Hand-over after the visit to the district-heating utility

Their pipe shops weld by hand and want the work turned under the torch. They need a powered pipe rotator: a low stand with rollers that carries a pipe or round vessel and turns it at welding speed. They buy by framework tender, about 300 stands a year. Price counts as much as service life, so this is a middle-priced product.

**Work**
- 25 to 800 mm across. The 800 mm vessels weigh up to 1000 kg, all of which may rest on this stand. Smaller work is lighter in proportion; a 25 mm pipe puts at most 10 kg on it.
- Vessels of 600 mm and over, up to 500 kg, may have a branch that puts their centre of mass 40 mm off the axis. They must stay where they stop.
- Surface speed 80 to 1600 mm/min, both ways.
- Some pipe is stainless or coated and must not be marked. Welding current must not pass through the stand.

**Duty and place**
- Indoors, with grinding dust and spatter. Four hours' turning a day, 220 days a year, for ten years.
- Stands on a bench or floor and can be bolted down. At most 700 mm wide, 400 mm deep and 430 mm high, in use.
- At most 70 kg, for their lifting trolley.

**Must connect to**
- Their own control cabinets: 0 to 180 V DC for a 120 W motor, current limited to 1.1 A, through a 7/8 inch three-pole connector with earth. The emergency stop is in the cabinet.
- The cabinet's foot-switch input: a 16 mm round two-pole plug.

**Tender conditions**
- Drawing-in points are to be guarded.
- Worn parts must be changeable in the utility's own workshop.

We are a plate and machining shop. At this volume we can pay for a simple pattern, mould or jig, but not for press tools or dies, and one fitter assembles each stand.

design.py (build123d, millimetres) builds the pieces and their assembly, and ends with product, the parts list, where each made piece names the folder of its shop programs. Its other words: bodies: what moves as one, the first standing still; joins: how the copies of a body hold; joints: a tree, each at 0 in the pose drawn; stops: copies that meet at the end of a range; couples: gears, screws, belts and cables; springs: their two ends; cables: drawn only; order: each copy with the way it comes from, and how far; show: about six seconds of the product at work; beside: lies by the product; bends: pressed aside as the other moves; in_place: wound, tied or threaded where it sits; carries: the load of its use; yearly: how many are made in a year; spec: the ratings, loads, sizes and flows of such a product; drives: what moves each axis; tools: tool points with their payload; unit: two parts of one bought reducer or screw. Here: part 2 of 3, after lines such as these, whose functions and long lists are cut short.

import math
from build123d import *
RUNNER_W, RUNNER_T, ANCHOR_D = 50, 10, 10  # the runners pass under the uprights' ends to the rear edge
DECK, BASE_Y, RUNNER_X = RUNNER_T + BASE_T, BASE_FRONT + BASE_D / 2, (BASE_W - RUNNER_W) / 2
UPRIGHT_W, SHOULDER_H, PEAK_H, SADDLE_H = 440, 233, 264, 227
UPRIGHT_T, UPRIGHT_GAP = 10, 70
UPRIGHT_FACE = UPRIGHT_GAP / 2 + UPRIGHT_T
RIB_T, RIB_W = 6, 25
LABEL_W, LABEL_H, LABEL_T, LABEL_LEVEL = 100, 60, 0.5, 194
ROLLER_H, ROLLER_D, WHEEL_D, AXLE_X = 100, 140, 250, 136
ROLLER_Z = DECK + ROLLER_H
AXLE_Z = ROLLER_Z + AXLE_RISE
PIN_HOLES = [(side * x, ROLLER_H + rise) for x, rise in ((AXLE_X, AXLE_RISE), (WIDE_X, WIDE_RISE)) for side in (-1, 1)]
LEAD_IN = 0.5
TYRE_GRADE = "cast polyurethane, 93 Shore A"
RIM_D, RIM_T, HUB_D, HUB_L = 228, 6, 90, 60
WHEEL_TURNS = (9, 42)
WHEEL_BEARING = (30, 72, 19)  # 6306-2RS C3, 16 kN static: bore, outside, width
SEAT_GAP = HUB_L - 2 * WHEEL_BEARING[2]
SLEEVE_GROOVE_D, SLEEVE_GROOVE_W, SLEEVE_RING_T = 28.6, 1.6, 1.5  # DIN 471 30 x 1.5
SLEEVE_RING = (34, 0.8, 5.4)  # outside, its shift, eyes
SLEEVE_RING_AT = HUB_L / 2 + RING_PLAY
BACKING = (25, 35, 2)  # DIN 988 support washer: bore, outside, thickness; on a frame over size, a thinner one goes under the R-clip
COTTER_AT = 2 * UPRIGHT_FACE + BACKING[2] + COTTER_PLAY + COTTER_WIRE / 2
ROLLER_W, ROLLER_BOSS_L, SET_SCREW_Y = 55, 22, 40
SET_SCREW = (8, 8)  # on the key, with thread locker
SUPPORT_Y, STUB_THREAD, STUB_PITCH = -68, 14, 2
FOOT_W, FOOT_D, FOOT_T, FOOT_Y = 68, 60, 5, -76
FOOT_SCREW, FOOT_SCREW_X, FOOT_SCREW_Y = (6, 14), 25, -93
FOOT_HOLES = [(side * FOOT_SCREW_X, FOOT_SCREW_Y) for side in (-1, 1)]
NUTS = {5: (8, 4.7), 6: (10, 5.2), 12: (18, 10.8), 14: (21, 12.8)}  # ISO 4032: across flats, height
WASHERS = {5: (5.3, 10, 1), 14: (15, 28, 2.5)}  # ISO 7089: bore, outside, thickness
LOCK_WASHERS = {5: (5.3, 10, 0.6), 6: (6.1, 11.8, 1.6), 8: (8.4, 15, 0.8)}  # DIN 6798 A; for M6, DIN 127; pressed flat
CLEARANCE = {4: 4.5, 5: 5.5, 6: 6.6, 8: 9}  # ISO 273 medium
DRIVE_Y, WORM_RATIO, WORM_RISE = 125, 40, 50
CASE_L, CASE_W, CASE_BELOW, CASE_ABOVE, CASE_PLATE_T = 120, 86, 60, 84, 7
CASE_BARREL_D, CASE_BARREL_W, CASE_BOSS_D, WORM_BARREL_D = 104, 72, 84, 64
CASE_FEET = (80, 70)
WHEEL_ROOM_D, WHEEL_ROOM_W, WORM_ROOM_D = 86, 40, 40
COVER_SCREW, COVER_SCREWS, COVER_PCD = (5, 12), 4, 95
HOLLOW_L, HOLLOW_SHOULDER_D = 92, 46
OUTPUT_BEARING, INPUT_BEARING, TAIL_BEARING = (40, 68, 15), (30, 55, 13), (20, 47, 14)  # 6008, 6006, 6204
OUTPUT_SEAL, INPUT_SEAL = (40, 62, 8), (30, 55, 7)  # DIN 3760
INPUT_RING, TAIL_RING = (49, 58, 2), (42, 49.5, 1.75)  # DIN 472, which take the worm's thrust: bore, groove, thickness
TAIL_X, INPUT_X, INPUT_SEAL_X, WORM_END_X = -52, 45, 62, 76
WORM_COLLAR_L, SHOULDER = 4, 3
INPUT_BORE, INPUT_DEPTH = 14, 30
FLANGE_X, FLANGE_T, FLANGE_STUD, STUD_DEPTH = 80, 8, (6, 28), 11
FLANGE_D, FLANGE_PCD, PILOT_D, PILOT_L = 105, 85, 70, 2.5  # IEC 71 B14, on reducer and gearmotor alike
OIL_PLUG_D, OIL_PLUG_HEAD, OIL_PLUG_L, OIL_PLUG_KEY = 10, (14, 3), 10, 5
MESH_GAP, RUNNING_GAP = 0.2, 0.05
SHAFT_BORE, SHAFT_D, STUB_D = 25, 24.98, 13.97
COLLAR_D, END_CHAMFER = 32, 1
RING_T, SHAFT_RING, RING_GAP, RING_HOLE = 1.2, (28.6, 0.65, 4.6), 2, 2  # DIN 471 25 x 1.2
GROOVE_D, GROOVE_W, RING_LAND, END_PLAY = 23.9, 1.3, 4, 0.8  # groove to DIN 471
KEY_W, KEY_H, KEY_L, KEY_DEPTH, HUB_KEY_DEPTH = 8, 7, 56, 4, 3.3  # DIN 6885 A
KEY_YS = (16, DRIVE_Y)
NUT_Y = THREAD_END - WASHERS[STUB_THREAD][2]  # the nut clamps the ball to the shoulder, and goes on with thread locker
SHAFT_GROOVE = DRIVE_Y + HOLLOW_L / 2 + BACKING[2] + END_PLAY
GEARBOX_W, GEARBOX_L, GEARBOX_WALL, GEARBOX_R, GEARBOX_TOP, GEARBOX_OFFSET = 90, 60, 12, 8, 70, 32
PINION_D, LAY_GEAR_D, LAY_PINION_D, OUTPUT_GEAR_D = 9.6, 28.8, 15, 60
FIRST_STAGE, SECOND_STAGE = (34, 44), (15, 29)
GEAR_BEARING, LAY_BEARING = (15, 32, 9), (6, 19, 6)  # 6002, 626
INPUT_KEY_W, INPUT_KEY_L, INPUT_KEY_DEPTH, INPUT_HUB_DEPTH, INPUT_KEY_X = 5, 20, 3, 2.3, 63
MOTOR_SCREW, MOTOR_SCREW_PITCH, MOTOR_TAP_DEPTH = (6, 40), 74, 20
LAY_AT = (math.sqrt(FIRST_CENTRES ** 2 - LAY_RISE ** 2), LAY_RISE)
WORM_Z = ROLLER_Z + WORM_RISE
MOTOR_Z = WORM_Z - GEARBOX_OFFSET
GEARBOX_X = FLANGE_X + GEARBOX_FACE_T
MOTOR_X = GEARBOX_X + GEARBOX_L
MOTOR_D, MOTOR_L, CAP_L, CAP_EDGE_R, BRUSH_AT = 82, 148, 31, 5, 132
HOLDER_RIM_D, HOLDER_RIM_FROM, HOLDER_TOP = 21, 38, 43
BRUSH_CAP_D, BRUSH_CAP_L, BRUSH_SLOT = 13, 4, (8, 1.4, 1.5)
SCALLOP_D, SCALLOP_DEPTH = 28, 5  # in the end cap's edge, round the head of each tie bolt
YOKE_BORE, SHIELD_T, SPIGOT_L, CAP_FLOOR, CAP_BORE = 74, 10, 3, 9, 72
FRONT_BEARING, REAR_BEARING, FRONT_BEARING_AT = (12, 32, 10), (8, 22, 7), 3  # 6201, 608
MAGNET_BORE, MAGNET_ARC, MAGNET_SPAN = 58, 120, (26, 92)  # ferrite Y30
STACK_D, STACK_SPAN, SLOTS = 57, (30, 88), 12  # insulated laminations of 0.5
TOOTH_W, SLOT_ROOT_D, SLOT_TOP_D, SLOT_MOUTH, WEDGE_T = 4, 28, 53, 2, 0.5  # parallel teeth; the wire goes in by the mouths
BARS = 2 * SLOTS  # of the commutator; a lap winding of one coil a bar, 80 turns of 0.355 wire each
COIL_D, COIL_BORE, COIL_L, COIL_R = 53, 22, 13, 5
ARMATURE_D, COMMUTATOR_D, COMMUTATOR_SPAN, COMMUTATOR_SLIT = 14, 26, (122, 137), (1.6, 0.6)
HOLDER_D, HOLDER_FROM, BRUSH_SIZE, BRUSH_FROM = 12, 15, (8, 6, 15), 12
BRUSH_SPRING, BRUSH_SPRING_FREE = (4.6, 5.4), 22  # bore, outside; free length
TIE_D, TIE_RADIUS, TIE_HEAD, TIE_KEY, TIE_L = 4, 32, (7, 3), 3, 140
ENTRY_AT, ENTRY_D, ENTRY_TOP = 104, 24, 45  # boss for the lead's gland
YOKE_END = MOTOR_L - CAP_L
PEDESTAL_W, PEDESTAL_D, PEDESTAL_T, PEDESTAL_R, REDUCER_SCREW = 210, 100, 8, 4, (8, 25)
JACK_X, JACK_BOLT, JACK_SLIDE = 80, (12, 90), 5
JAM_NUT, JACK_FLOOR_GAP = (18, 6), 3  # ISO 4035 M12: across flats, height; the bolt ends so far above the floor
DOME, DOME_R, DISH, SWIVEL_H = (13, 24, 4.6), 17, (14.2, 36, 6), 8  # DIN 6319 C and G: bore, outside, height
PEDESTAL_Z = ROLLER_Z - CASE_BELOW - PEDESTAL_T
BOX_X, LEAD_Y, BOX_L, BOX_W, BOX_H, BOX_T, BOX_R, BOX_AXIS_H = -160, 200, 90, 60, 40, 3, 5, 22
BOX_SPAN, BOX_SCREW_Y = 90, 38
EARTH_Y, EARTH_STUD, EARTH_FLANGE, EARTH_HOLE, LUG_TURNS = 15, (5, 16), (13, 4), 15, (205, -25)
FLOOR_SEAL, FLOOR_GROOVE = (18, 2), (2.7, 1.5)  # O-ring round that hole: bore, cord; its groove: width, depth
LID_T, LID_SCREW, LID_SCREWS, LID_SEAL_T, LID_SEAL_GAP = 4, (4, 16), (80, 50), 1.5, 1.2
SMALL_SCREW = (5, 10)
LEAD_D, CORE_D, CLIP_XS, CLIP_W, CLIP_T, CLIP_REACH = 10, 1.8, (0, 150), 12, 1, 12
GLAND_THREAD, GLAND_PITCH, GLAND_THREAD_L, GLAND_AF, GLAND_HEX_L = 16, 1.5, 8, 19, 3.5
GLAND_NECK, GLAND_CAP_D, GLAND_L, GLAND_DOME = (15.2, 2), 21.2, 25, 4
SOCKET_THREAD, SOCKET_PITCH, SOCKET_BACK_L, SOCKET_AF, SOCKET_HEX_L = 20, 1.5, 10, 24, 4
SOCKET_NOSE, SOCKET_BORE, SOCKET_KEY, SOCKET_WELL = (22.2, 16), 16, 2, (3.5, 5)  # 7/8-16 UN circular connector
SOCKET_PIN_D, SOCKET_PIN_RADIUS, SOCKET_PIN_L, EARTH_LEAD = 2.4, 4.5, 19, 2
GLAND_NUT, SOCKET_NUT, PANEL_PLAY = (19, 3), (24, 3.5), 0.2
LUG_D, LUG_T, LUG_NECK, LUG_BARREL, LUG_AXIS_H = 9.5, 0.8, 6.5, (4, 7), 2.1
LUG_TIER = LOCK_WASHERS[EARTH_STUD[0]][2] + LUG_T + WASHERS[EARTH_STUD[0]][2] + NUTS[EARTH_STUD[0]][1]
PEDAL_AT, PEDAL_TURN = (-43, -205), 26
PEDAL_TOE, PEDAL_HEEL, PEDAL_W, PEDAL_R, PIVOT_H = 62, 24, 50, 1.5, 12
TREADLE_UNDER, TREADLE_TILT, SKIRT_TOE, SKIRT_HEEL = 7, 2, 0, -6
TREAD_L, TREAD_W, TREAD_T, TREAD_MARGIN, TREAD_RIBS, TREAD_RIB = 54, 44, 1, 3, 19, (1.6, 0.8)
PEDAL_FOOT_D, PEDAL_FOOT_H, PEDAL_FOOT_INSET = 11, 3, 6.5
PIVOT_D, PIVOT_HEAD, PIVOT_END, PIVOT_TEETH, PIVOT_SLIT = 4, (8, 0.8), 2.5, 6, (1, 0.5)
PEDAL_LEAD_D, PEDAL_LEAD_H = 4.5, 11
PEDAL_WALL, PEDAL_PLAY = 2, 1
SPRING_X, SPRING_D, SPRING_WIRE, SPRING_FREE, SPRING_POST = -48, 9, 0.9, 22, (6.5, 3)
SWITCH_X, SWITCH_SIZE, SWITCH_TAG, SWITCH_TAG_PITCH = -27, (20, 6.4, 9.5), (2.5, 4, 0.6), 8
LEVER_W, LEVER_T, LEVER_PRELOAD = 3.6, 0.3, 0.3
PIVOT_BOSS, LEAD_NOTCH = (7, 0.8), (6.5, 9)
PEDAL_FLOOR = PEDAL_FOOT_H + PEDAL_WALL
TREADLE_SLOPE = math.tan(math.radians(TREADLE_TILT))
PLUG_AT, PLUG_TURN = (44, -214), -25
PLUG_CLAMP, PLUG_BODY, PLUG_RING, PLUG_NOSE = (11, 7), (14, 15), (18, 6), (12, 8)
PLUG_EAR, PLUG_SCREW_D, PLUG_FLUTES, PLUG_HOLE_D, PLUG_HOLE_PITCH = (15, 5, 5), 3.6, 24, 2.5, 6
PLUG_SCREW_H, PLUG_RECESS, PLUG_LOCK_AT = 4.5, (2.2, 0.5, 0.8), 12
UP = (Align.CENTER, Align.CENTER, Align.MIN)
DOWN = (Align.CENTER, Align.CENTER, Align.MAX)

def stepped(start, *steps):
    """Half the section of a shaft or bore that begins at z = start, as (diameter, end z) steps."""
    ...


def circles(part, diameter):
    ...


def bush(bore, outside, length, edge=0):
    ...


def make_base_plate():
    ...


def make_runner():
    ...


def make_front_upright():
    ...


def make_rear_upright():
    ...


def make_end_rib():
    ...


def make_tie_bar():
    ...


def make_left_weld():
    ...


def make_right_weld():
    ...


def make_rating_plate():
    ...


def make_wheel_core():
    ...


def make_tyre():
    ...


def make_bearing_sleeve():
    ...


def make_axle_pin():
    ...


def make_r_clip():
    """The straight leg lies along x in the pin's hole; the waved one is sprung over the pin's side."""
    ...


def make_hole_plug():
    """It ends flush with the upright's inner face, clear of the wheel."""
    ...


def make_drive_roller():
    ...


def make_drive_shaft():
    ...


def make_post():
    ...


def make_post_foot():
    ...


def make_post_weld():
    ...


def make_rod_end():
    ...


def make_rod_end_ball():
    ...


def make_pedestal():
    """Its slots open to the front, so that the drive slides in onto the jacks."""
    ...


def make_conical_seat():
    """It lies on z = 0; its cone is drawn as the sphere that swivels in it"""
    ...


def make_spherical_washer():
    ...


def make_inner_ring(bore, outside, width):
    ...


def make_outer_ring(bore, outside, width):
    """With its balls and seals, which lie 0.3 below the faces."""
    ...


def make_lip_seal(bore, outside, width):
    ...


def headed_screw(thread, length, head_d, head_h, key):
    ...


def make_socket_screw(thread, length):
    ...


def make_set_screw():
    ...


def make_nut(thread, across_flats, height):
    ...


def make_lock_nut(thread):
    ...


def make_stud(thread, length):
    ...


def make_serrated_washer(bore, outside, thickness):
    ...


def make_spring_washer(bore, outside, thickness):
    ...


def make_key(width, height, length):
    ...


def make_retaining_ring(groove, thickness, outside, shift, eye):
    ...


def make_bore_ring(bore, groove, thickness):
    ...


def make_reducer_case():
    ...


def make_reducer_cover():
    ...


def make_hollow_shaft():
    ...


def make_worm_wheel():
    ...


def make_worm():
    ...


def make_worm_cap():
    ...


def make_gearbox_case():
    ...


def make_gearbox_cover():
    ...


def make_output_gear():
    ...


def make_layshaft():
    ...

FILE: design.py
# Motor: z along its axis from its flange, x toward the rear, y up

def make_motor_shield():
    with BuildPart() as shield:
        with BuildSketch():
            RectangleRounded(GEARBOX_W, GEARBOX_W, GEARBOX_R)
        extrude(amount=SHIELD_T)
        Cylinder(YOKE_BORE / 2, SHIELD_T + SPIGOT_L, align=UP)
        revolve(stepped(0, (FRONT_BEARING[1] - 2 * SHOULDER, FRONT_BEARING_AT), (FRONT_BEARING[1], SHIELD_T + SPIGOT_L)), Axis.Z, mode=Mode.SUBTRACT)
        with GridLocations(MOTOR_SCREW_PITCH, MOTOR_SCREW_PITCH, 2, 2):
            Hole(CLEARANCE[MOTOR_SCREW[0]] / 2)
        with GridLocations(0, 2 * TIE_RADIUS, 1, 2):
            Hole(TIE_D / 2)
    return shield.part


def make_motor_yoke():
    with BuildPart() as yoke:
        with BuildSketch(Plane.XY.offset(SHIELD_T)):
            Circle(MOTOR_D / 2)
        extrude(amount=YOKE_END - SHIELD_T)
        with Locations(Plane((ENTRY_TOP, 0, ENTRY_AT), z_dir=(1, 0, 0))):
            Cylinder(ENTRY_D / 2, ENTRY_TOP, align=DOWN)
            Hole(GLAND_THREAD / 2, ENTRY_TOP / 2)
        Hole(YOKE_BORE / 2)
    return yoke.part


def make_magnet():
    with BuildPart() as magnet:
        with BuildSketch(Plane.XZ.rotated((0, 0, -MAGNET_ARC / 2))):
            with Locations((MAGNET_BORE / 2, MAGNET_SPAN[0])):
                Rectangle((YOKE_BORE - MAGNET_BORE) / 2, MAGNET_SPAN[1] - MAGNET_SPAN[0], align=Align.MIN)
        revolve(axis=Axis.Z, revolution_arc=MAGNET_ARC)
    return magnet.part


def make_end_cap():
    floor = MOTOR_L - CAP_FLOOR
    with BuildPart() as cap:
        revolve(stepped(YOKE_END - SPIGOT_L, (YOKE_BORE, YOKE_END), (MOTOR_D, MOTOR_L)), Axis.Z)
        fillet(cap.edges().sort_by(Axis.Z)[-1], CAP_EDGE_R)
        revolve(stepped(YOKE_END - SPIGOT_L, (CAP_BORE, floor), (REAR_BEARING[1], floor + REAR_BEARING[2]),
                        (REAR_BEARING[1] - 2 * SHOULDER, floor + REAR_BEARING[2] + LEAD_IN)), Axis.Z, mode=Mode.SUBTRACT)
        with Locations((0, 0, BRUSH_AT)):
            Cylinder(HOLDER_D / 2, MOTOR_D, rotation=(0, 90, 0), mode=Mode.SUBTRACT)
            with GridLocations(HOLDER_RIM_FROM + HOLDER_TOP, 0, 2, 1):
                Cylinder(HOLDER_RIM_D / 2, HOLDER_TOP - HOLDER_RIM_FROM, rotation=(0, 90, 0), mode=Mode.SUBTRACT)
        with Locations((0, 0, MOTOR_L)):
            with GridLocations(0, MOTOR_D, 1, 2):
                Hole(SCALLOP_D / 2, SCALLOP_DEPTH)
            with GridLocations(0, 2 * TIE_RADIUS, 1, 2):
                Hole(TIE_D / 2 + PANEL_PLAY, CAP_FLOOR)
    return cap.part


def armature_slots(outside):
    """The rooms between the teeth, out to that diameter."""
    with BuildSketch() as slots:
        Circle(outside / 2)
        Circle(SLOT_ROOT_D / 2, mode=Mode.SUBTRACT)
        with PolarLocations(0, SLOTS, 180 / SLOTS):
            Rectangle(STACK_D, TOOTH_W, align=(Align.MIN, Align.CENTER), mode=Mode.SUBTRACT)
    return slots.sketch


def make_armature():
    """Shaft with its pinion, and the slotted stack."""
    rear, slots = MOTOR_L - CAP_FLOOR, armature_slots(SLOT_TOP_D)
    with BuildPart() as armature:
        revolve(stepped(FIRST_STAGE[0] - 1 - GEARBOX_L, (PINION_D - MESH_GAP, 0), (FRONT_BEARING[0], FRONT_BEARING_AT + FRONT_BEARING[2]),
                        (ARMATURE_D, COMMUTATOR_SPAN[1]), (REAR_BEARING[0] + SHOULDER, rear), (REAR_BEARING[0], rear + REAR_BEARING[2])), Axis.Z)
        with BuildSketch(Plane.XY.offset(STACK_SPAN[0])):
            Circle(STACK_D / 2)
            add(slots, mode=Mode.SUBTRACT)
            with PolarLocations(SLOT_TOP_D / 2, SLOTS):
                Rectangle(STACK_D - SLOT_TOP_D, SLOT_MOUTH, mode=Mode.SUBTRACT)
        extrude(amount=STACK_SPAN[1] - STACK_SPAN[0])
    return armature.part


def make_winding():
    """Slot liners and wedges are not drawn"""
    slots = armature_slots(SLOT_TOP_D - 2 * WEDGE_T)
    with BuildPart() as winding:
        with BuildSketch(Plane.XZ):
            with Locations(*(((COIL_D + COIL_BORE) / 4, z) for z in (STACK_SPAN[0] - COIL_L / 2, STACK_SPAN[1] + COIL_L / 2))):
                RectangleRounded((COIL_D - COIL_BORE) / 2, COIL_L, COIL_R)
        revolve(axis=Axis.Z)
        with BuildSketch(Plane.XY.offset(STACK_SPAN[0] - COIL_L / 2)):
            add(slots)
        extrude(amount=STACK_SPAN[1] - STACK_SPAN[0] + COIL_L)
    return winding.part


def make_commutator():
    with BuildPart() as commutator:
        with BuildSketch(Plane.XY.offset(COMMUTATOR_SPAN[0])):
            Circle(COMMUTATOR_D / 2)
            Circle(ARMATURE_D / 2, mode=Mode.SUBTRACT)
            with PolarLocations(COMMUTATOR_D / 2, BARS):
                Rectangle(*COMMUTATOR_SLIT, mode=Mode.SUBTRACT)
        extrude(amount=COMMUTATOR_SPAN[1] - COMMUTATOR_SPAN[0])
    return commutator.part


# Brush gear: z outward from the motor's axis, y along it

def make_brush_holder():
    with BuildPart() as holder:
        revolve(stepped(HOLDER_FROM, (HOLDER_D, HOLDER_RIM_FROM), (HOLDER_RIM_D, HOLDER_TOP)), Axis.Z)
        fillet(holder.edges().sort_by(Axis.Z)[-1], 2 * LEAD_IN)
        with Locations((0, 0, HOLDER_TOP)):
            Hole(BRUSH_CAP_D / 2, BRUSH_CAP_L)
        chamfer(circles(holder, BRUSH_CAP_D).sort_by(Axis.Z)[-1], LEAD_IN)
        Box(BRUSH_SIZE[0] + 2 * RUNNING_GAP, BRUSH_SIZE[1] + 2 * RUNNING_GAP, HOLDER_TOP, align=UP, mode=Mode.SUBTRACT)
    return holder.part


def make_brush():
    with BuildPart() as brush:
        with Locations((0, 0, BRUSH_FROM)):
            Box(*BRUSH_SIZE, align=UP)
        Cylinder(COMMUTATOR_D / 2, BRUSH_SIZE[0], rotation=(90, 0, 0), mode=Mode.SUBTRACT)
    return brush.part


def make_brush_spring():
    return bush(*BRUSH_SPRING, HOLDER_TOP - BRUSH_CAP_L - BRUSH_SIZE[2] - BRUSH_FROM)


def make_brush_cap():
    with BuildPart() as cap:
        Cylinder(BRUSH_CAP_D / 2, BRUSH_CAP_L, align=DOWN)
        chamfer(cap.edges().sort_by(Axis.Z)[-1], LEAD_IN)
        Box(*BRUSH_SLOT, rotation=(0, 0, 90), align=DOWN, mode=Mode.SUBTRACT)
    return cap.part


# Wiring

def box_rim():
    """The walls of the socket box, with a post in each corner."""
    with BuildSketch() as rim:
        RectangleRounded(BOX_L, BOX_W, BOX_R)
        RectangleRounded(BOX_L - 2 * BOX_T, BOX_W - 2 * BOX_T, BOX_R - BOX_T, mode=Mode.SUBTRACT)
        with GridLocations(*LID_SCREWS, 2, 2):
            Circle(BOX_R)
    return rim.sketch


def make_socket_box():
    with BuildPart() as box:
        with BuildSketch():
            RectangleRounded(BOX_L, BOX_SPAN, BOX_R)
        extrude(amount=BOX_T)
        extrude(box_rim(), BOX_H)
        with GridLocations(0, 2 * BOX_SCREW_Y, 1, 2):
            Hole(CLEARANCE[SMALL_SCREW[0]] / 2)
        with Locations((0, EARTH_Y)):
            Hole(EARTH_HOLE / 2)
        with BuildSketch():
            with Locations((0, EARTH_Y)):
                Circle((sum(FLOOR_SEAL) + FLOOR_GROOVE[0]) / 2)
                Circle((sum(FLOOR_SEAL) - FLOOR_GROOVE[0]) / 2, mode=Mode.SUBTRACT)
        extrude(amount=FLOOR_GROOVE[1], mode=Mode.SUBTRACT)
        with Locations((0, 0, BOX_H)):
            with GridLocations(*LID_SCREWS, 2, 2):
                Hole(LID_SCREW[0] / 2, LID_SCREW[1])
        for side, thread in ((-1, SOCKET_THREAD), (1, GLAND_THREAD)):
            with Locations(Plane((side * BOX_L / 2, 0, BOX_AXIS_H), z_dir=(side, 0, 0))):
                Hole((thread + PANEL_PLAY) / 2, BOX_T)
    return box.part


def make_lid_seal():
    with BuildPart() as seal:
        extrude(box_rim(), LID_SEAL_T)
        with GridLocations(*LID_SCREWS, 2, 2):
            Hole(CLEARANCE[LID_SCREW[0]] / 2)
    return seal.part


def make_box_lid():
    with BuildPart() as lid:
        with BuildSketch():
            RectangleRounded(BOX_L, BOX_W, BOX_R)
        extrude(amount=LID_T)
        fillet(lid.edges().group_by(Axis.Z)[-1], 2 * LEAD_IN)
        with GridLocations(*LID_SCREWS, 2, 2):
            Hole(CLEARANCE[LID_SCREW[0]] / 2)
    return lid.part


def make_cable_gland():
    """It holds the conduit and clamps the lead inside; its collet and seals are not drawn"""
    with BuildPart() as gland:
        revolve(stepped(-GLAND_THREAD_L, (GLAND_THREAD, 0), (GLAND_NECK[0], GLAND_HEX_L + GLAND_NECK[1]), (GLAND_CAP_D, GLAND_L)), Axis.Z)
        fillet(gland.edges().sort_by(Axis.Z)[-1], GLAND_DOME)
        with BuildSketch():
            RegularPolygon(GLAND_AF / 2, 6, major_radius=False)
        extrude(amount=GLAND_HEX_L)
        Hole(LEAD_D / 2)
    return gland.part


def make_motor_socket():
    with BuildPart() as socket:
        revolve(stepped(-SOCKET_BACK_L, (SOCKET_THREAD, 0), SOCKET_NOSE), Axis.Z)
        chamfer(socket.edges().sort_by(Axis.Z)[-1], END_CHAMFER)
        with BuildSketch():
            RegularPolygon(SOCKET_AF / 2, 6, major_radius=False)
        extrude(amount=SOCKET_HEX_L)
        Hole(SOCKET_BORE / 2)
        with Locations((0, SOCKET_BORE / 2, 0)):
            Cylinder(SOCKET_KEY / 2, SOCKET_NOSE[1], align=UP)
    return socket.part


def make_socket_insert():
    """The crimped ends of the pins lie sunk in wells."""
    with BuildPart() as insert:
        Cylinder(SOCKET_BORE / 2, SOCKET_BACK_L + SOCKET_WELL[1], align=DOWN)
        with PolarLocations(SOCKET_PIN_RADIUS, 3, -90):
            Hole(SOCKET_PIN_D / 2)
            with Locations((0, 0, -SOCKET_BACK_L)):
                Cylinder(SOCKET_WELL[0] / 2, SOCKET_WELL[1], align=DOWN, mode=Mode.SUBTRACT)
    return insert.part


def make_socket_pin(length):
    with BuildPart() as pin:
        Cylinder(SOCKET_PIN_D / 2, length, align=UP)
        fillet(pin.edges().sort_by(Axis.Z)[-1], 2 * LEAD_IN)
    return pin.part


def make_floor_seal():
    with BuildPart() as seal:
        Torus(sum(FLOOR_SEAL) / 2, FLOOR_SEAL[1] / 2)
    return seal.part


def make_earth_stud():
    thread, length = EARTH_STUD
    with BuildPart() as stud:
        revolve(stepped(0, EARTH_FLANGE, (thread, EARTH_FLANGE[1] + length)), Axis.Z)
        chamfer([stud.edges().sort_by(Axis.Z)[-1], circles(stud, EARTH_FLANGE[0]).sort_by(Axis.Z)[-1]], LEAD_IN)
    return stud.part


def make_earth_lug():
    barrel_d, barrel_l = LUG_BARREL
    with BuildPart() as lug:
        with BuildSketch():
            Circle(LUG_D / 2)
            Rectangle(LUG_D, barrel_d / 2, align=(Align.MIN, Align.CENTER))
            Circle(WASHERS[EARTH_STUD[0]][0] / 2, mode=Mode.SUBTRACT)
        extrude(amount=LUG_T)
        with BuildSketch(Plane.YZ.offset(LUG_NECK)):
            with Locations((0, LUG_AXIS_H)):
                Circle(barrel_d / 2)
                Circle(CORE_D / 2, mode=Mode.SUBTRACT)
        extrude(amount=barrel_l)
    return lug.part


def make_cable_clip():
    with BuildPart() as clip:
        with BuildSketch(Plane.YZ):
            with Locations((0, LEAD_D / 2 + CLIP_T)):
                Circle(LEAD_D / 2 + CLIP_T)
            Rectangle(CLIP_REACH + CLIP_W / 2, 2 * CLIP_T, align=Align.MIN)
            with Locations((0, LEAD_D / 2 + CLIP_T)):
                Circle(LEAD_D / 2, mode=Mode.SUBTRACT)
        extrude(amount=CLIP_W / 2, both=True)
        with Locations((0, CLIP_REACH)):
            Hole(CLEARANCE[SMALL_SCREW[0]] / 2)
    return clip.part


# Foot switch: the origin is on the floor under the pivot; treadle and tread have theirs on the pivot

def under_treadle(x):
    """Height of the released treadle's underside."""
    return PIVOT_H + TREADLE_UNDER - x * TREADLE_SLOPE


def make_pedal_base():
    inset = PEDAL_WALL + PEDAL_PLAY
    toe, heel, width = inset - PEDAL_TOE, PEDAL_HEEL - inset, PEDAL_W - 2 * inset
    with BuildPart() as base:
        # The rim falls both ways from the pivot and is the treadle's two stops.
        with BuildSketch(Plane.XZ):
            Polygon((toe, PEDAL_FOOT_H), (heel, PEDAL_FOOT_H), (heel, under_treadle(heel)), (0, under_treadle(0)),
                    (toe, under_treadle(-toe)), align=None)
        extrude(amount=width / 2, both=True)
        fillet(base.edges().filter_by(Axis.Z), PEDAL_R)
        with Locations(((toe + heel) / 2, 0, PEDAL_FLOOR)):
            Box(heel - toe - 2 * PEDAL_WALL, width - 2 * PEDAL_WALL, 2 * PIVOT_H, align=UP, mode=Mode.SUBTRACT)
        with Locations((SPRING_X, 0, PEDAL_FLOOR)):
            Cylinder(SPRING_POST[0] / 2, SPRING_POST[1], align=UP)
        with Locations((0, 0, PIVOT_H)):
            Cylinder(PIVOT_D / 2, PEDAL_W, rotation=(90, 0, 0), mode=Mode.SUBTRACT)
        with Locations((heel, 0, PEDAL_LEAD_H)):
            Cylinder(PEDAL_LEAD_D / 2, 3 * PEDAL_WALL, rotation=(0, 90, 0), mode=Mode.SUBTRACT)
    return base.part


def make_treadle():
    top, middle, length = TREADLE_UNDER + PEDAL_WALL, (PEDAL_HEEL - PEDAL_TOE) / 2, PEDAL_HEEL + PEDAL_TOE
    with BuildPart() as treadle:
        with BuildSketch(Plane.XZ):
            Polygon((-PEDAL_TOE, SKIRT_TOE), (PEDAL_HEEL, SKIRT_HEEL), (PEDAL_HEEL, top), (-PEDAL_TOE, top), align=None)
        extrude(amount=PEDAL_W / 2, both=True)
        fillet(treadle.edges().filter_by(Axis.Z) + treadle.edges().group_by(Axis.Z)[-1], PEDAL_R)
        with Locations((middle, 0, TREADLE_UNDER)):
            Box(length - 2 * PEDAL_WALL, PEDAL_W - 2 * PEDAL_WALL, 2 * PIVOT_H, align=DOWN, mode=Mode.SUBTRACT)
        with Locations((SPRING_X, 0, TREADLE_UNDER)):
            Cylinder(SPRING_POST[0] / 2, SPRING_POST[1], align=DOWN)
        with GridLocations(0, PEDAL_W - 2 * PEDAL_WALL - PIVOT_BOSS[1], 1, 2):
            Cylinder(PIVOT_BOSS[0] / 2, PIVOT_BOSS[1], rotation=(90, 0, 0))
        Cylinder(PIVOT_D / 2 + 2 * RUNNING_GAP, PEDAL_W, rotation=(90, 0, 0), mode=Mode.SUBTRACT)
        with BuildSketch(Plane.YZ.offset(PEDAL_HEEL)):
            with Locations((0, SKIRT_HEEL)):
                SlotOverall(2 * LEAD_NOTCH[1], LEAD_NOTCH[0], rotation=90)
        extrude(amount=-PEDAL_WALL, mode=Mode.SUBTRACT)
        # Ribbed tread
        with Locations((TREAD_MARGIN - PEDAL_TOE + TREAD_L / 2, 0, top)):
            Box(TREAD_L, TREAD_W, TREAD_T, align=UP)
            with GridLocations((TREAD_L - TREAD_RIB[0]) / (TREAD_RIBS - 1), 0, TREAD_RIBS, 1):
                Box(TREAD_RIB[0], TREAD_W, TREAD_T + TREAD_RIB[1], align=UP)
    return treadle.part


def make_pedal_pivot():
    """With a push-on washer at each end."""
    side, (washer_d, washer_t) = PEDAL_W / 2 + 2 * RUNNING_GAP, PIVOT_HEAD
    with BuildPart() as pin:
        revolve(stepped(-side - PIVOT_END, (PIVOT_D, -side - washer_t), (washer_d, -side), (PIVOT_D, side),
                        (washer_d, side + washer_t), (PIVOT_D, side + PIVOT_END)), Axis.Z)
        ends = pin.edges().sort_by(Axis.Z)
        chamfer([ends[0], ends[-1]], LEAD_IN)
        with PolarLocations((PIVOT_D + washer_d) / 4 - PANEL_PLAY, PIVOT_TEETH):
            Box(*PIVOT_SLIT, 2 * (side + washer_t), mode=Mode.SUBTRACT)
    return pin.part


def make_pedal_foot():
    with BuildPart() as foot:
        Cylinder(PEDAL_FOOT_D / 2, PEDAL_FOOT_H, align=UP)
        fillet(foot.edges().sort_by(Axis.Z)[0], 2 * LEAD_IN)
    return foot.part


def make_pedal_spring():
    return bush(SPRING_D - 2 * SPRING_WIRE, SPRING_D, under_treadle(SPRING_X + SPRING_D / 2) - PEDAL_FLOOR)


def make_microswitch():
    with BuildPart() as switch:
        Box(*SWITCH_SIZE, align=UP)
        with Locations((0, SWITCH_SIZE[1] / 2, SWITCH_SIZE[2] / 2)):
            with GridLocations(SWITCH_TAG_PITCH, 0, 3, 1):
                Box(*SWITCH_TAG, align=(Align.CENTER, Align.MIN, Align.CENTER))
    return switch.part


def make_switch_lever():
    root, tip = SWITCH_SIZE[0] / 2, -SWITCH_SIZE[0] / 2
    rise = under_treadle(SWITCH_X + tip) - PEDAL_FLOOR - SWITCH_SIZE[2] + LEVER_PRELOAD
    with BuildPart() as lever:
        with BuildSketch(Plane.XZ):
            Polygon((root - LEVER_W, 0), (root, 0), (root, LEVER_T), (root - LEVER_W, LEVER_T), (tip, rise), (tip, rise - LEVER_T), align=None)
        extrude(amount=LEVER_W / 2, both=True)
    return lever.part


def make_plug_shell():
    body_end, screw_pitch = PLUG_CLAMP[1] + PLUG_BODY[1], PLUG_EAR[0] - PLUG_SCREW_D - 1
    heads = [Plane((-PLUG_SCREW_H, side * screw_pitch / 2, PLUG_CLAMP[1] / 2), z_dir=(-1, 0, 0)) for side in (-1, 1)]
    lock = Plane((0, PLUG_BODY[0] / 2, PLUG_LOCK_AT), z_dir=(0, 1, 0))
    with BuildPart() as shell:
        revolve(stepped(0, PLUG_CLAMP, (PLUG_BODY[0], body_end)), Axis.Z)
        chamfer(circles(shell, PLUG_BODY[0]).sort_by(Axis.Z)[0], END_CHAMFER)
        # Cable clamp with its two screws
        with Locations((0, 0, PLUG_CLAMP[1] / 2)):
            Box(*PLUG_EAR, rotation=(0, 0, 90))
            with GridLocations(0, screw_pitch, 1, 2):
                Cylinder(PLUG_SCREW_D / 2, 2 * PLUG_SCREW_H, rotation=(0, 90, 0))
        # The screw that locks the insert, and a cross recess in each head
        with Locations(lock):
            Cylinder(PLUG_SCREW_D / 2, 2 * LEAD_IN)
        with Locations(lock.offset(LEAD_IN), *heads):
            for turn in (0, 90):
                Box(*PLUG_RECESS, rotation=(0, 0, turn), align=DOWN, mode=Mode.SUBTRACT)
        # Knurled coupling ring
        with BuildSketch(Plane.XY.offset(body_end)):
            Circle(PLUG_RING[0] / 2)
            with PolarLocations(PLUG_RING[0] / 2, PLUG_FLUTES, 180 / PLUG_FLUTES):
                Circle(LEAD_IN, mode=Mode.SUBTRACT)
        extrude(amount=PLUG_RING[1])
        revolve(stepped(0, (PEDAL_LEAD_D, body_end - 2), (PLUG_NOSE[0], body_end + 1), (PLUG_RING[0] - 3, body_end + PLUG_RING[1])),
                Axis.Z, mode=Mode.SUBTRACT)
    return shell.part


def make_plug_insert():
    start = PLUG_CLAMP[1] + PLUG_BODY[1] - 2
    end = start + 2 + PLUG_RING[1] + PLUG_NOSE[1]
    with BuildPart() as insert:
        revolve(stepped(start, (PLUG_NOSE[0], end)), Axis.Z)
        chamfer(insert.edges().sort_by(Axis.Z)[-1], LEAD_IN)
        with BuildSketch(Plane.XY.offset(end)):
            with GridLocations(PLUG_HOLE_PITCH, 0, 2, 1):
                Circle(PLUG_HOLE_D / 2)
            with Locations((0, PLUG_NOSE[0] / 2)):
                Circle(PLUG_HOLE_D / 2)
        extrude(amount=-PLUG_NOSE[1], mode=Mode.SUBTRACT)
    return insert.part


# Places

def rearward(x, y, z):
    """z toward the rear, x up."""
    return Location(Plane((x, y, z), x_dir=(0, 0, 1), z_dir=(0, 1, 0)))


def forward(x, y, z):
    """z toward the front, y up."""
    return Location(Plane((x, y, z), x_dir=(1, 0, 0), z_dir=(0, -1, 0)))


def rightward(x, y, z):
    """z to the right, y up."""
    return Location(Plane((x, y, z), x_dir=(0, 1, 0), z_dir=(1, 0, 0)))


def along(z):
    return Pos(0, 0, z)


def point(place, x=0, y=0, z=0):
    return list((place * Pos(x, y, z)).position)


def way(place, x, y, z):
    return list(Vector(point(place, x, y, z)) - place.position)


def grid(size):
    return [(i * size[0] / 2, j * size[1] / 2) for i in (-1, 1) for j in (-1, 1)]


FLIP = Rot(180, 0, 0)
ROLLER = rearward(0, 0, ROLLER_Z)
KEYED = ROLLER * Rot(0, 0, 180)
AXLES = [rearward(side * AXLE_X, 0, AXLE_Z) for side in (-1, 1)]
SPARE_HOLES = [facing(x, side * UPRIGHT_FACE, DECK + height) for facing, side in ((forward, -1), (rearward, 1)) for x, height in PIN_HOLES[2:]]
WHEELS = [forward(side * AXLE_X, 0, AXLE_Z) * Rot(0, 0, turn) for side, turn in zip((-1, 1), WHEEL_TURNS)]
REDUCER = ROLLER * along(DRIVE_Y)
WORM = rightward(0, DRIVE_Y, WORM_Z)
GEARBOX = rightward(GEARBOX_X, DRIVE_Y, MOTOR_Z)
OUTPUT, LAYSHAFT = GEARBOX * Pos(0, GEARBOX_OFFSET), GEARBOX * Pos(*LAY_AT)
MOTOR = GEARBOX * along(GEARBOX_L)
BRUSHES = [MOTOR * Plane((0, 0, BRUSH_AT), x_dir=(0, side, 0), z_dir=(side, 0, 0)).location for side in (-1, 1)]
ENTRY = rearward(MOTOR_X + ENTRY_AT, DRIVE_Y + ENTRY_TOP, MOTOR_Z)
JACKS = [Pos(side * JACK_X, DRIVE_Y) for side in (-1, 1)]
BOX = Pos(BOX_X, LEAD_Y, DECK)
GLAND = rightward(BOX_X + BOX_L / 2, LEAD_Y, DECK + BOX_AXIS_H)
SOCKET = rightward(BOX_X - BOX_L / 2, LEAD_Y, DECK + BOX_AXIS_H) * Rot(0, 180, 0)
SOCKET_PINS = [SOCKET * place * along(-SOCKET_BACK_L) for place in PolarLocations(SOCKET_PIN_RADIUS, 3, -90, rotate=False)]
EARTH = BOX * Pos(0, EARTH_Y)
EARTH_SEATS = [EARTH * along(EARTH_FLANGE[1] + k * LUG_TIER) for k in range(len(LUG_TURNS))]
LUGS = [seat * along(LOCK_WASHERS[EARTH_STUD[0]][2]) * Rot(0, 0, turn) for seat, turn in zip(EARTH_SEATS, LUG_TURNS)]
PEDAL = Pos(*PEDAL_AT) * Rot(0, 0, PEDAL_TURN)
PIVOT = PEDAL * along(PIVOT_H)
SWITCH = PEDAL * Pos(SWITCH_X, 0, PEDAL_FLOOR)
PLUG = Pos(*PLUG_AT) * Rot(0, 0, PLUG_TURN) * rightward(0, 0, PLUG_RING[0] / 2)

if __name__ == "__main__":
    runner, rib, left_weld, right_weld = make_runner(), make_end_rib(), make_left_weld(), make_right_weld()
    core, tyre, pin, backing = make_wheel_core(), make_tyre(), make_axle_pin(), bush(*BACKING)
    sleeve, cotter, key = make_bearing_sleeve(), make_r_clip(), make_key(KEY_W, KEY_H, KEY_L)
    jack_bolt, stop_nut, dish, dome = make_stud(*JACK_BOLT), make_lock_nut(JACK_BOLT[0]), make_conical_seat(), make_spherical_washer()
    jam_nut, sleeve_ring = make_nut(JACK_BOLT[0], *JAM_NUT), make_retaining_ring(SLEEVE_GROOVE_D, SLEEVE_RING_T, *SLEEVE_RING)
    stud, gland, socket_pin = make_stud(*FLANGE_STUD), make_cable_gland(), make_socket_pin(SOCKET_PIN_L)
    inner = {size: make_inner_ring(*size) for size in (WHEEL_BEARING, OUTPUT_BEARING, GEAR_BEARING, LAY_BEARING)}
    outer = {size: make_outer_ring(*size) for size in inner}
    screw = {size: make_socket_screw(*size) for size in (FOOT_SCREW, REDUCER_SCREW, MOTOR_SCREW, SMALL_SCREW, COVER_SCREW, LID_SCREW)}
    nut = {thread: make_nut(thread, *NUTS[thread]) for thread in NUTS}
    washer = {thread: bush(*size) for thread, size in WASHERS.items()}
    box_washer, pedestal_washer = (make_serrated_washer(*LOCK_WASHERS[thread]) for thread in (SMALL_SCREW[0], REDUCER_SCREW[0]))
    spring_washer = make_spring_washer(*LOCK_WASHERS[FOOT_SCREW[0]])
    locked = {size: along(LOCK_WASHERS[size[0]][2]) for size in (FOOT_SCREW, REDUCER_SCREW, MOTOR_SCREW, SMALL_SCREW, FLANGE_STUD)}
    output_seal, magnet, clip, lug = make_lip_seal(*OUTPUT_SEAL), make_magnet(), make_cable_clip(), make_earth_lug()
    holder, brush, brush_spring, brush_cap = make_brush_holder(), make_brush(), make_brush_spring(), make_brush_cap()
    tie_bolt, pedal_foot, hole_plug = headed_screw(TIE_D, TIE_L, *TIE_HEAD, TIE_KEY), make_pedal_foot(), make_hole_plug()

    wheel_seats = [axle * along(z) for axle in AXLES for z in (-HUB_L / 2, SEAT_GAP / 2)]
    output_sides = [REDUCER * turn * along(WHEEL_ROOM_W / 2) for turn in (FLIP, Rot())]
    gear_seats = [OUTPUT * along(z) for z in (GEARBOX_WALL - GEAR_BEARING[2], GEARBOX_L - GEARBOX_WALL)]
    lay_seats = [LAYSHAFT * along(z) for z in (GEARBOX_WALL - LAY_BEARING[2], GEARBOX_L - GEARBOX_WALL)]
    foot_screws = [Pos(x, y, DECK + FOOT_T) for x, y in FOOT_HOLES]
    reducer_screws = [Pos(x, DRIVE_Y + y, PEDESTAL_Z) * FLIP for x, y in grid(CASE_FEET)]
    under, over = ([jack * face for jack in JACKS] for face in (along(PEDESTAL_Z) * FLIP, along(PEDESTAL_Z + PEDESTAL_T)))
    flange_holes = [WORM * place for place in PolarLocations(FLANGE_PCD / 2, 4, 45)]
    flange_nuts = [hole * along(FLANGE_X - FLANGE_T) * FLIP for hole in flange_holes]
    motor_screws = [MOTOR * Pos(x, y, SHIELD_T) for x, y in grid((MOTOR_SCREW_PITCH, MOTOR_SCREW_PITCH))]
    box_screws = [BOX * Pos(0, side * BOX_SCREW_Y, BOX_T) for side in (-1, 1)]
    lid = BOX * along(BOX_H + LID_SEAL_GAP)
    clip_screws = [Pos(x, LEAD_Y + CLIP_REACH, DECK + 2 * CLIP_T) for x in CLIP_XS]
    pedal_feet = grid([size - 2 * (PEDAL_WALL + PEDAL_PLAY + PEDAL_FOOT_INSET) for size in (PEDAL_TOE + PEDAL_HEEL, PEDAL_W)])

    assembly = Compound(children=[
        along(RUNNER_T) * make_base_plate(),  # Base plate-1
        *[Pos(side * RUNNER_X, BASE_Y) * runner for side in (-1, 1)],  # Runner
        forward(0, -UPRIGHT_GAP / 2, DECK) * make_front_upright(),  # Front upright-1
        forward(0, UPRIGHT_FACE, DECK) * make_rear_upright(),  # Rear upright-1
        rearward(0, 0, DECK + LABEL_LEVEL) * make_tie_bar(),  # Tie bar-1
        *[Pos(x, y, DECK) * rib for x, y in grid((UPRIGHT_W - RIB_T, 2 * UPRIGHT_FACE + RIB_W))],  # End rib
        *[Rot(0, 0, turn) * Pos(0, -UPRIGHT_FACE, DECK) * left_weld for turn in (0, 180)],  # Left weld
        *[Rot(0, 0, turn) * Pos(0, -UPRIGHT_FACE, DECK) * right_weld for turn in (0, 180)],  # Right weld
        forward(0, -UPRIGHT_FACE, DECK + LABEL_LEVEL) * make_rating_plate(),  # Rating plate-1

        *[wheel * core for wheel in WHEELS],  # Wheel core
        *[wheel * tyre for wheel in WHEELS],  # Tyre
        *[seat * outer[WHEEL_BEARING] for seat in wheel_seats],  # Wheel bearing outer
        *[seat * inner[WHEEL_BEARING] for seat in wheel_seats],  # Wheel bearing inner
        *[axle * sleeve for axle in AXLES],  # Bearing sleeve
        *[axle * turn * along(SLEEVE_RING_AT) * sleeve_ring for axle in AXLES for turn in (FLIP, Rot())],  # Sleeve ring
        *[axle * along(-UPRIGHT_FACE) * pin for axle in AXLES],  # Axle pin
        *[axle * along(UPRIGHT_FACE) * backing for axle in AXLES],  # Pin washer
        *[axle * along(COTTER_AT - UPRIGHT_FACE) * cotter for axle in AXLES],  # R-clip
        *[place * hole_plug for place in SPARE_HOLES],  # Hole plug

        KEYED * make_drive_roller(),  # Drive roller-1
        KEYED * make_drive_shaft(),  # Drive shaft-1
        *[KEYED * Pos(SHAFT_BORE / 2 - KEY_DEPTH, 0, y) * key for y in KEY_YS],  # Shaft key
        KEYED * Pos(SHAFT_BORE / 2 - KEY_DEPTH + KEY_H + SET_SCREW[1], 0, SET_SCREW_Y) * Rot(0, 90, 0) * make_set_screw(),  # Set screw-1
        REDUCER * along(HOLLOW_L / 2) * backing,  # Support washer-1
        ROLLER * along(SHAFT_GROOVE) * make_retaining_ring(GROOVE_D, RING_T, *SHAFT_RING),  # Retaining ring-1
        Pos(0, SUPPORT_Y, DECK) * make_post_foot(),  # Post foot-1
        Pos(0, SUPPORT_Y, DECK + FOOT_T) * make_post(),  # Post-1
        Pos(0, SUPPORT_Y, DECK + FOOT_T) * make_post_weld(),  # Post weld-1
        Pos(0, SUPPORT_Y, ROLLER_Z) * make_rod_end(),  # Rod end-1
        ROLLER * along(SUPPORT_Y) * make_rod_end_ball(),  # Rod end ball-1
        ROLLER * along(NUT_Y) * washer[STUB_THREAD],  # Shaft washer-1
        KEYED * along(NUT_Y) * FLIP * nut[STUB_THREAD],  # Lock nut-1
        *[place * spring_washer for place in foot_screws],  # Foot washer
        *[place * locked[FOOT_SCREW] * screw[FOOT_SCREW] for place in foot_screws],  # Foot screw

        Pos(0, DRIVE_Y, PEDESTAL_Z) * make_pedestal(),  # Pedestal-1
        *[place * pedestal_washer for place in reducer_screws],  # Pedestal washer
        *[place * locked[REDUCER_SCREW] * screw[REDUCER_SCREW] for place in reducer_screws],  # Reducer screw
        *[jack * along(JACK_FLOOR_GAP + JACK_BOLT[1]) * jack_bolt for jack in JACKS],  # Jack bolt
        *[jack * along(RUNNER_T) * FLIP * jam_nut for jack in JACKS],  # Jam nut
        *[face * dish for face in under + over],  # Conical seat
        *[face * dome for face in under + over],  # Spherical washer
        *[face * along(SWIVEL_H) * nut[JACK_BOLT[0]] for face in under],  # Jack nut
        *[face * along(SWIVEL_H) * stop_nut for face in over],  # Stop nut

        REDUCER * make_reducer_case(),  # Reducer case-1
        REDUCER * make_reducer_cover(),  # Reducer cover-1
        *[REDUCER * place * along(CASE_BARREL_W / 2 + COVER_SCREW[0]) * screw[COVER_SCREW]
          for place in PolarLocations(COVER_PCD / 2, COVER_SCREWS, 45)],  # Cover screw
        Pos(0, DRIVE_Y, ROLLER_Z + CASE_ABOVE) * headed_screw(OIL_PLUG_D, OIL_PLUG_L, *OIL_PLUG_HEAD, OIL_PLUG_KEY),  # Oil plug-1
        KEYED * along(DRIVE_Y) * make_hollow_shaft(),  # Hollow shaft-1
        REDUCER * make_worm_wheel(),  # Worm wheel-1
        *[side * outer[OUTPUT_BEARING] for side in output_sides],  # Output bearing outer
        *[side * inner[OUTPUT_BEARING] for side in output_sides],  # Output bearing inner
        *[side * along(OUTPUT_BEARING[2]) * output_seal for side in output_sides],  # Output seal
        WORM * make_worm(),  # Worm-1
        WORM * along(INPUT_X) * make_outer_ring(*INPUT_BEARING),  # Input bearing outer-1
        WORM * along(INPUT_X) * make_inner_ring(*INPUT_BEARING),  # Input bearing inner-1
        WORM * along(TAIL_X) * make_outer_ring(*TAIL_BEARING),  # Tail bearing outer-1
        WORM * along(TAIL_X) * make_inner_ring(*TAIL_BEARING),  # Tail bearing inner-1
        WORM * along(INPUT_X + INPUT_BEARING[2]) * make_bore_ring(*INPUT_RING),  # Input ring-1
        WORM * along(TAIL_X - TAIL_RING[2]) * make_bore_ring(*TAIL_RING),  # Tail ring-1
        WORM * along(INPUT_SEAL_X) * make_lip_seal(*INPUT_SEAL),  # Input seal-1
        WORM * along(-CASE_L / 2) * make_worm_cap(),  # Worm cap-1

        GEARBOX * make_gearbox_case(),  # Gearbox case-1
        GEARBOX * along(GEARBOX_L - GEARBOX_WALL) * make_gearbox_cover(),  # Gearbox cover-1
        OUTPUT * make_output_gear(),  # Output gear-1
        WORM * Pos(INPUT_BORE / 2 - INPUT_KEY_DEPTH, 0, INPUT_KEY_X) * make_key(INPUT_KEY_W, INPUT_KEY_W, INPUT_KEY_L),  # Gear key-1
        *[seat * outer[GEAR_BEARING] for seat in gear_seats],  # Gear bearing outer
        *[seat * inner[GEAR_BEARING] for seat in gear_seats],  # Gear bearing inner
        LAYSHAFT * make_layshaft(),  # Layshaft-1
        *[seat * outer[LAY_BEARING] for seat in lay_seats],  # Layshaft bearing outer
        *[seat * inner[LAY_BEARING] for seat in lay_seats],  # Layshaft bearing inner
        MOTOR * make_motor_shield(),  # Motor shield-1
        MOTOR * make_motor_yoke(),  # Motor yoke-1
        *[MOTOR * Rot(0, 0, turn) * magnet for turn in (0, 180)],  # Magnet
        MOTOR * make_end_cap(),  # End cap-1
        *[MOTOR * Pos(0, side * TIE_RADIUS, MOTOR_L - SCALLOP_DEPTH) * tie_bolt for side in (-1, 1)],  # Tie bolt
        MOTOR * make_armature(),  # Armature-1
        MOTOR * make_winding(),  # Winding-1
        MOTOR * make_commutator(),  # Commutator-1
        MOTOR * along(FRONT_BEARING_AT) * make_outer_ring(*FRONT_BEARING),  # Front bearing outer-1
        MOTOR * along(FRONT_BEARING_AT) * make_inner_ring(*FRONT_BEARING),  # Front bearing inner-1
        MOTOR * along(MOTOR_L - CAP_FLOOR) * make_outer_ring(*REAR_BEARING),  # Rear bearing outer-1
        MOTOR * along(MOTOR_L - CAP_FLOOR) * make_inner_ring(*REAR_BEARING),  # Rear bearing inner-1
        *[place * holder for place in BRUSHES],  # Brush holder
        *[place * brush for place in BRUSHES],  # Brush
        *[place * along(BRUSH_FROM + BRUSH_SIZE[2]) * brush_spring for place in BRUSHES],  # Brush spring
        *[place * along(HOLDER_TOP) * brush_cap for place in BRUSHES],  # Brush cap
        *[place * spring_washer for place in motor_screws + flange_nuts],  # Motor washer
        *[place * locked[MOTOR_SCREW] * screw[MOTOR_SCREW] for place in motor_screws],  # Motor screw
        *[hole * along(FLANGE_X + STUD_DEPTH - FLANGE_STUD[1]) * FLIP * stud for hole in flange_holes],  # Flange stud
        *[place * locked[FLANGE_STUD] * nut[FLANGE_STUD[0]] for place in flange_nuts],  # Flange nut

        BOX * make_socket_box(),  # Socket box-1
        BOX * along(BOX_H) * make_lid_seal(),  # Lid seal-1
        lid * make_box_lid(),  # Box lid-1
        *[lid * Pos(x, y, LID_T) * screw[LID_SCREW] for x, y in grid(LID_SCREWS)],  # Lid screw
        *[place * gland for place in (GLAND, ENTRY)],  # Cable gland
        GLAND * FLIP * along(BOX_T) * make_nut(GLAND_THREAD, *GLAND_NUT),  # Gland nut-1
        SOCKET * make_motor_socket(),  # Motor socket-1
        SOCKET * make_socket_insert(),  # Socket insert-1
        SOCKET_PINS[0] * make_socket_pin(SOCKET_PIN_L + EARTH_LEAD),  # Earth pin-1
        *[place * socket_pin for place in SOCKET_PINS[1:]],  # Socket pin
        SOCKET * FLIP * along(BOX_T) * make_nut(SOCKET_THREAD, *SOCKET_NUT),  # Socket nut-1
        EARTH * make_earth_stud(),  # Earth stud-1
        EARTH * along(FLOOR_GROOVE[1] / 2) * make_floor_seal(),  # Floor seal-1
        *[seat * box_washer for seat in EARTH_SEATS],  # Earth washer
        *[place * lug for place in LUGS],  # Earth lug
        *[place * along(LUG_T) * washer[EARTH_STUD[0]] for place in LUGS],  # Lug washer
        *[seat * along(LUG_TIER) * FLIP * nut[EARTH_STUD[0]] for seat in EARTH_SEATS],  # Earth nut
        *[place * box_washer for place in box_screws],  # Box washer
        *[place * locked[SMALL_SCREW] * screw[SMALL_SCREW] for place in box_screws],  # Box screw
        *[Pos(x, LEAD_Y, DECK) * clip for x in CLIP_XS],  # Cable clip
        *[place * washer[SMALL_SCREW[0]] for place in clip_screws],  # Clip washer
        *[place * along(WASHERS[SMALL_SCREW[0]][2]) * screw[SMALL_SCREW] for place in clip_screws],  # Clip screw

        PEDAL * make_pedal_base(),  # Pedal base-1
        PIVOT * Rot(0, TREADLE_TILT, 0) * make_treadle(),  # Treadle-1
        PIVOT * Rot(90, 0, 0) * make_pedal_pivot(),  # Pedal pivot-1
        *[PEDAL * Pos(x + (PEDAL_HEEL - PEDAL_TOE) / 2, y) * pedal_foot for x, y in pedal_feet],  # Pedal foot
        PEDAL * Pos(SPRING_X, 0, PEDAL_FLOOR) * make_pedal_spring(),  # Pedal spring-1
        SWITCH * make_microswitch(),  # Microswitch-1
        SWITCH * along(SWITCH_SIZE[2]) * make_switch_lever(),  # Switch lever-1
        PLUG * make_plug_shell(),  # Plug shell-1
        PLUG * make_plug_insert(),  # Plug insert-1
    ])

# Bought units
REDUCER_UNIT = "worm gear reducer size 050, 40:1, input flange IEC 71 B14, hollow shaft 25, feet tapped M8, oil filled"
MOTOR_UNIT = "permanent-magnet DC gearmotor 180 V 120 W 1800 rpm with 12:1 spur gearbox, output flange IEC 71 B14"
PEDAL_UNIT = "foot switch 250 V 3 A, normally open, with lead"
PLUG_UNIT = "GX16 cable plug, 2 poles, 125 V 5 A"
BOX_UNIT = "die-cast flanged enclosure 90 x 60 x 45, IP66, unpainted, supplied machined"
SOCKET_UNIT = "7/8 inch panel socket, 3 poles with leading earth, 300 V 10 A, IP67, M20 with O-ring"
ROD_END_UNIT = "male rod end M14, ISO 12240-4 K, PTFE lined"
BLACK, PEDAL_BLACK, LIGHT_GREY = "#161616 paint", "#242424 plastic", "#b9babc paint"
STEEL, ALLOY, BEARING_STEEL = "steel C45", "aluminium A380", "bearing steel 100Cr6"


def made(folder, material, finish):
    return {"folder": folder, "material": material, "finish": finish}


def unit(name, parts):
    return {part: {"bought": name, "material": material, "grams": grams, "finish": finish} for part, (material, grams, finish) in parts.items()}


def cap_screw(size, finish="blackened steel"):
    return {"bought": "ISO4762 M{}x{}".format(*size), "finish": finish}


def thread(male, diameter, pitch, start, end):
    return {"male": male, "d": diameter, "pitch": pitch, "from": list(start), "to": list(end)}


def copies(name, count):
    return [f"{name}-{k + 1}" for k in range(count)]


def put(names, direction, travel):
    return {"put": names, "from": list(direction), "travel": travel}


REDUCER_PARTS = {
    "Reducer case": (ALLOY, 1450, "silver paint"), "Reducer cover": (ALLOY, 180, "silver paint"),
    "Cover screw": (STEEL, 4, "zinc steel"), "Oil plug": (STEEL, 9, "zinc steel"),
    "Hollow shaft": ("cast iron", 600, "steel"), "Worm wheel": ("phosphor bronze", 620, "bronze"),
    "Worm": ("case-hardening steel 16MnCr5", 450, "steel"), "Worm cap": ("rubber NBR", 12, "black rubber"),
    "Output bearing outer": (BEARING_STEEL, 130, "steel"), "Output bearing inner": (BEARING_STEEL, 60, "steel"),
    "Input bearing outer": (BEARING_STEEL, 80, "steel"), "Input bearing inner": (BEARING_STEEL, 36, "steel"),
    "Tail bearing outer": (BEARING_STEEL, 75, "steel"), "Tail bearing inner": (BEARING_STEEL, 31, "steel"),
    "Output seal": ("rubber NBR", 16, "black rubber"), "Input seal": ("rubber NBR", 14, "black rubber"),
    "Input ring": ("spring steel", 8, "blackened steel"), "Tail ring": ("spring steel", 6, "blackened steel"),
}
MOTOR_PARTS = {
    "Gearbox case": (ALLOY, 1160, LIGHT_GREY), "Gearbox cover": (ALLOY, 290, LIGHT_GREY),
    "Output gear": (STEEL, 435, "steel"), "Gear key": (STEEL, 4, "steel"), "Layshaft": (STEEL, 83, "steel"),
    "Gear bearing outer": (BEARING_STEEL, 21, "steel"), "Gear bearing inner": (BEARING_STEEL, 9, "steel"),
    "Layshaft bearing outer": (BEARING_STEEL, 6, "steel"), "Layshaft bearing inner": (BEARING_STEEL, 2, "steel"),
    "Motor shield": (ALLOY, 220, LIGHT_GREY), "Motor yoke": ("mild steel S235", 840, BLACK),
    "Magnet": ("ferrite", 180, "dark grey"), "End cap": (ALLOY, 180, LIGHT_GREY), "Tie bolt": (STEEL, 16, "zinc steel"),
    "Armature": ("electrical steel M400-50A", 830, "steel"), "Winding": ("copper", 380, "copper"), "Commutator": ("copper", 35, "copper"),
    "Front bearing outer": (BEARING_STEEL, 26, "steel"), "Front bearing inner": (BEARING_STEEL, 11, "steel"),
    "Rear bearing outer": (BEARING_STEEL, 9, "steel"), "Rear bearing inner": (BEARING_STEEL, 3, "steel"),
    "Brush holder": ("bakelite", 5, "black plastic"), "Brush": ("graphite", 1.5, "dark grey"),
    "Brush spring": ("phosphor bronze", 0.5, "bronze"), "Brush cap": ("bakelite", 1, "black plastic"),
}
BOX_PARTS = {"Socket box": (ALLOY, 160, "aluminium"), "Box lid": (ALLOY, 57, "aluminium"), "Lid seal": ("rubber CR", 2, "black rubber")}
SOCKET_PARTS = {"Motor socket": ("brass C360", 38, "nickel"), "Socket insert": ("PA6-GF30 V0", 3, "black plastic"),
                "Earth pin": ("brass C360", 0.8, "gold"), "Socket pin": ("brass C360", 0.7, "gold")}
PEDAL_PARTS = {
    "Pedal base": ("ABS", 16, PEDAL_BLACK), "Treadle": ("ABS", 20, PEDAL_BLACK), "Pedal pivot": (STEEL, 6, "zinc steel"),
    "Pedal foot": ("rubber", 0.4, "black rubber"), "Pedal spring": ("spring steel", 1, "zinc steel"),
    "Microswitch": ("PBT-GF30", 2, "black plastic"), "Switch lever": ("stainless spring steel 301", 0.2, "steel"),
}
pieces = {
    "Base plate": made("base_plate", "mild steel S235", BLACK),
    "Runner": made("runner", "mild steel S235", BLACK),
    "Front upright": made("front_upright", "mild steel S235", BLACK),
    "Rear upright": made("rear_upright", "mild steel S235", BLACK),
    "Tie bar": made("tie_bar", "mild steel S235", BLACK),
    "End rib": made("end_rib", "mild steel S235", BLACK),
    "Rating plate": made("rating_plate", "aluminium 5052-H32", "#58585a paint"),
    "Wheel core": made("wheel_core", "cast iron", "#b4b4b4 paint"),
    "Tyre": {**made("tyre", "rubber", "#eeb700 plastic"), "grade": TYRE_GRADE},
    "Bearing sleeve": made("bearing_sleeve", "mild steel S235", "blackened steel"),
    "Axle pin": made("axle_pin", STEEL, "blackened steel"),
    "Drive roller": made("drive_roller", STEEL, "blackened steel"),
    "Drive shaft": made("drive_shaft", "alloy steel 42CrMo4", "blackened steel"),
    "Post": made("post", "mild steel S235", BLACK),
    "Post foot": made("post_foot", "mild steel S235", BLACK),
    "Pedestal": made("pedestal", "mild steel S235", BLACK),
    "Lock nut": {"bought": "ISO4032 M14", "finish": "zinc steel"},
    "Shaft washer": {"bought": "ISO7089 M14", "finish": "zinc steel"},
    "Clip washer": {"bought": "ISO7089 M5"},
    "Set screw": {"bought": "ISO4026 M{}x{}".format(*SET_SCREW), "finish": "blackened steel"},
    "Foot screw": cap_screw(FOOT_SCREW),
    "Reducer screw": cap_screw(REDUCER_SCREW),
    "Jack bolt": {"bought": "ROD M{}x{}".format(*JACK_BOLT), "finish": "blackened steel"},
    "Jam nut": {"bought": "ISO4035 M12", "finish": "blackened steel"},
    "Jack nut": {"bought": "ISO4032 M12", "finish": "blackened steel"},
    "Stop nut": {"bought": "ISO7040 M12", "finish": "blackened steel"},
    "Flange stud": {"bought": "ROD M{}x{}".format(*FLANGE_STUD), "finish": "zinc steel"},
    "Flange nut": {"bought": "ISO4032 M6", "finish": "zinc steel"},
    "Lid screw": cap_screw(LID_SCREW, "zinc steel"),
    "Motor screw": cap_screw(MOTOR_SCREW),
    "Box screw": cap_screw(SMALL_SCREW, "zinc steel"),
    "Clip screw": cap_screw(SMALL_SCREW),
    "Earth nut": {"bought": "ISO4032 M5", "finish": "zinc steel"},
    "Lug washer": {"bought": "ISO7089 M5", "finish": "zinc steel"},
    "Floor seal": {"bought": "ORING {}x{}".format(*FLOOR_SEAL), "material": "rubber NBR"},
    **unit("earthing weld stud M5 x 16 with 13 mm contact flange, A2", {"Earth stud": ("stainless steel 304", 6, "stainless steel")}),
    **unit("MAG filler wire G3Si1, laid as a fillet weld", {
        "Left weld": ("mild steel S235", 30, BLACK), "Right weld": ("mild steel S235", 30, BLACK), "Post weld": ("mild steel S235", 8, BLACK)}),
    **unit("ball bearing 6306-2RS C3, 30 x 72 x 19", {
        "Wheel bearing outer": (BEARING_STEEL, 250, "steel"), "Wheel bearing inner": (BEARING_STEEL, 98, "steel")}),
    **unit("R-clip DIN 11024, wire 4, for a 25 pin", {"R-clip": ("spring steel", 16, "zinc steel")}),
    **unit("push-in rubber plug for a 25 hole in 10 plate, head 30", {"Hole plug": ("rubber NBR", 8, "black rubber")}),
    **unit("spherical washer DIN 6319 C 13, greased", {"Spherical washer": (STEEL, 8, "blackened steel")}),
    **unit("conical seat DIN 6319 G 14.2", {"Conical seat": (STEEL, 38, "blackened steel")}),
    **unit("spring washer DIN 127 B M6", dict.fromkeys(("Foot washer", "Motor washer"), ("spring steel", 0.8, "zinc steel"))),
    **unit("serrated lock washer DIN 6798 A M8", {"Pedestal washer": ("spring steel", 0.7, "zinc steel")}),
    **unit("serrated lock washer DIN 6798 A M5", dict.fromkeys(("Earth washer", "Box washer"), ("spring steel", 0.3, "zinc steel"))),
    **unit("support washer DIN 988 25 x 35 x 2", dict.fromkeys(("Support washer", "Pin washer"), (STEEL, 7, "steel"))),
    **unit("retaining ring DIN 471 25 x 1.2", {"Retaining ring": ("spring steel", 2, "blackened steel")}),
    **unit("retaining ring DIN 471 30 x 1.5", {"Sleeve ring": ("spring steel", 3.3, "blackened steel")}),
    **unit("parallel key DIN 6885 A 8 x 7 x 56", {"Shaft key": (STEEL, 24, "steel")}),
    **unit("conduit gland M16 x 1.5 with cord grip and O-ring, IP66, for 10 mm conduit", {"Cable gland": ("brass C360", 35, "nickel")}),
    **unit("gland lock nut M16 x 1.5", {"Gland nut": ("brass C360", 3, "nickel")}),
    **unit("panel nut M20 x 1.5", {"Socket nut": ("brass C360", 5, "nickel")}),
    **unit("ring lug M5 for 1.5 mm2", {"Earth lug": ("copper", 1, "tin")}),
    **unit("steel P-clip for 10 mm conduit", {"Cable clip": ("steel DC01", 5, "zinc steel")}),
    **unit(ROD_END_UNIT, {"Rod end": (STEEL, 100, "zinc steel"), "Rod end ball": (BEARING_STEEL, 38, "steel")}),
    **unit(PLUG_UNIT, {"Plug shell": ("zinc", 14, "nickel"), "Plug insert": ("bakelite", 3, "black plastic")}),
    **unit(BOX_UNIT, BOX_PARTS),
    **unit(SOCKET_UNIT, SOCKET_PARTS),
    **unit(REDUCER_UNIT, REDUCER_PARTS),
    **unit(MOTOR_UNIT, MOTOR_PARTS),
    **unit(PEDAL_UNIT, PEDAL_PARTS),
}
pieces["Retaining ring"]["flexible"] = pieces["Sleeve ring"]["flexible"] = pieces["R-clip"]["flexible"] = pieces["Switch lever"]["flexible"] = True
pieces["Pedal spring"].update(wire=SPRING_WIRE, free_length=SPRING_FREE)
pieces["Brush spring"].update(free_length=BRUSH_SPRING_FREE)
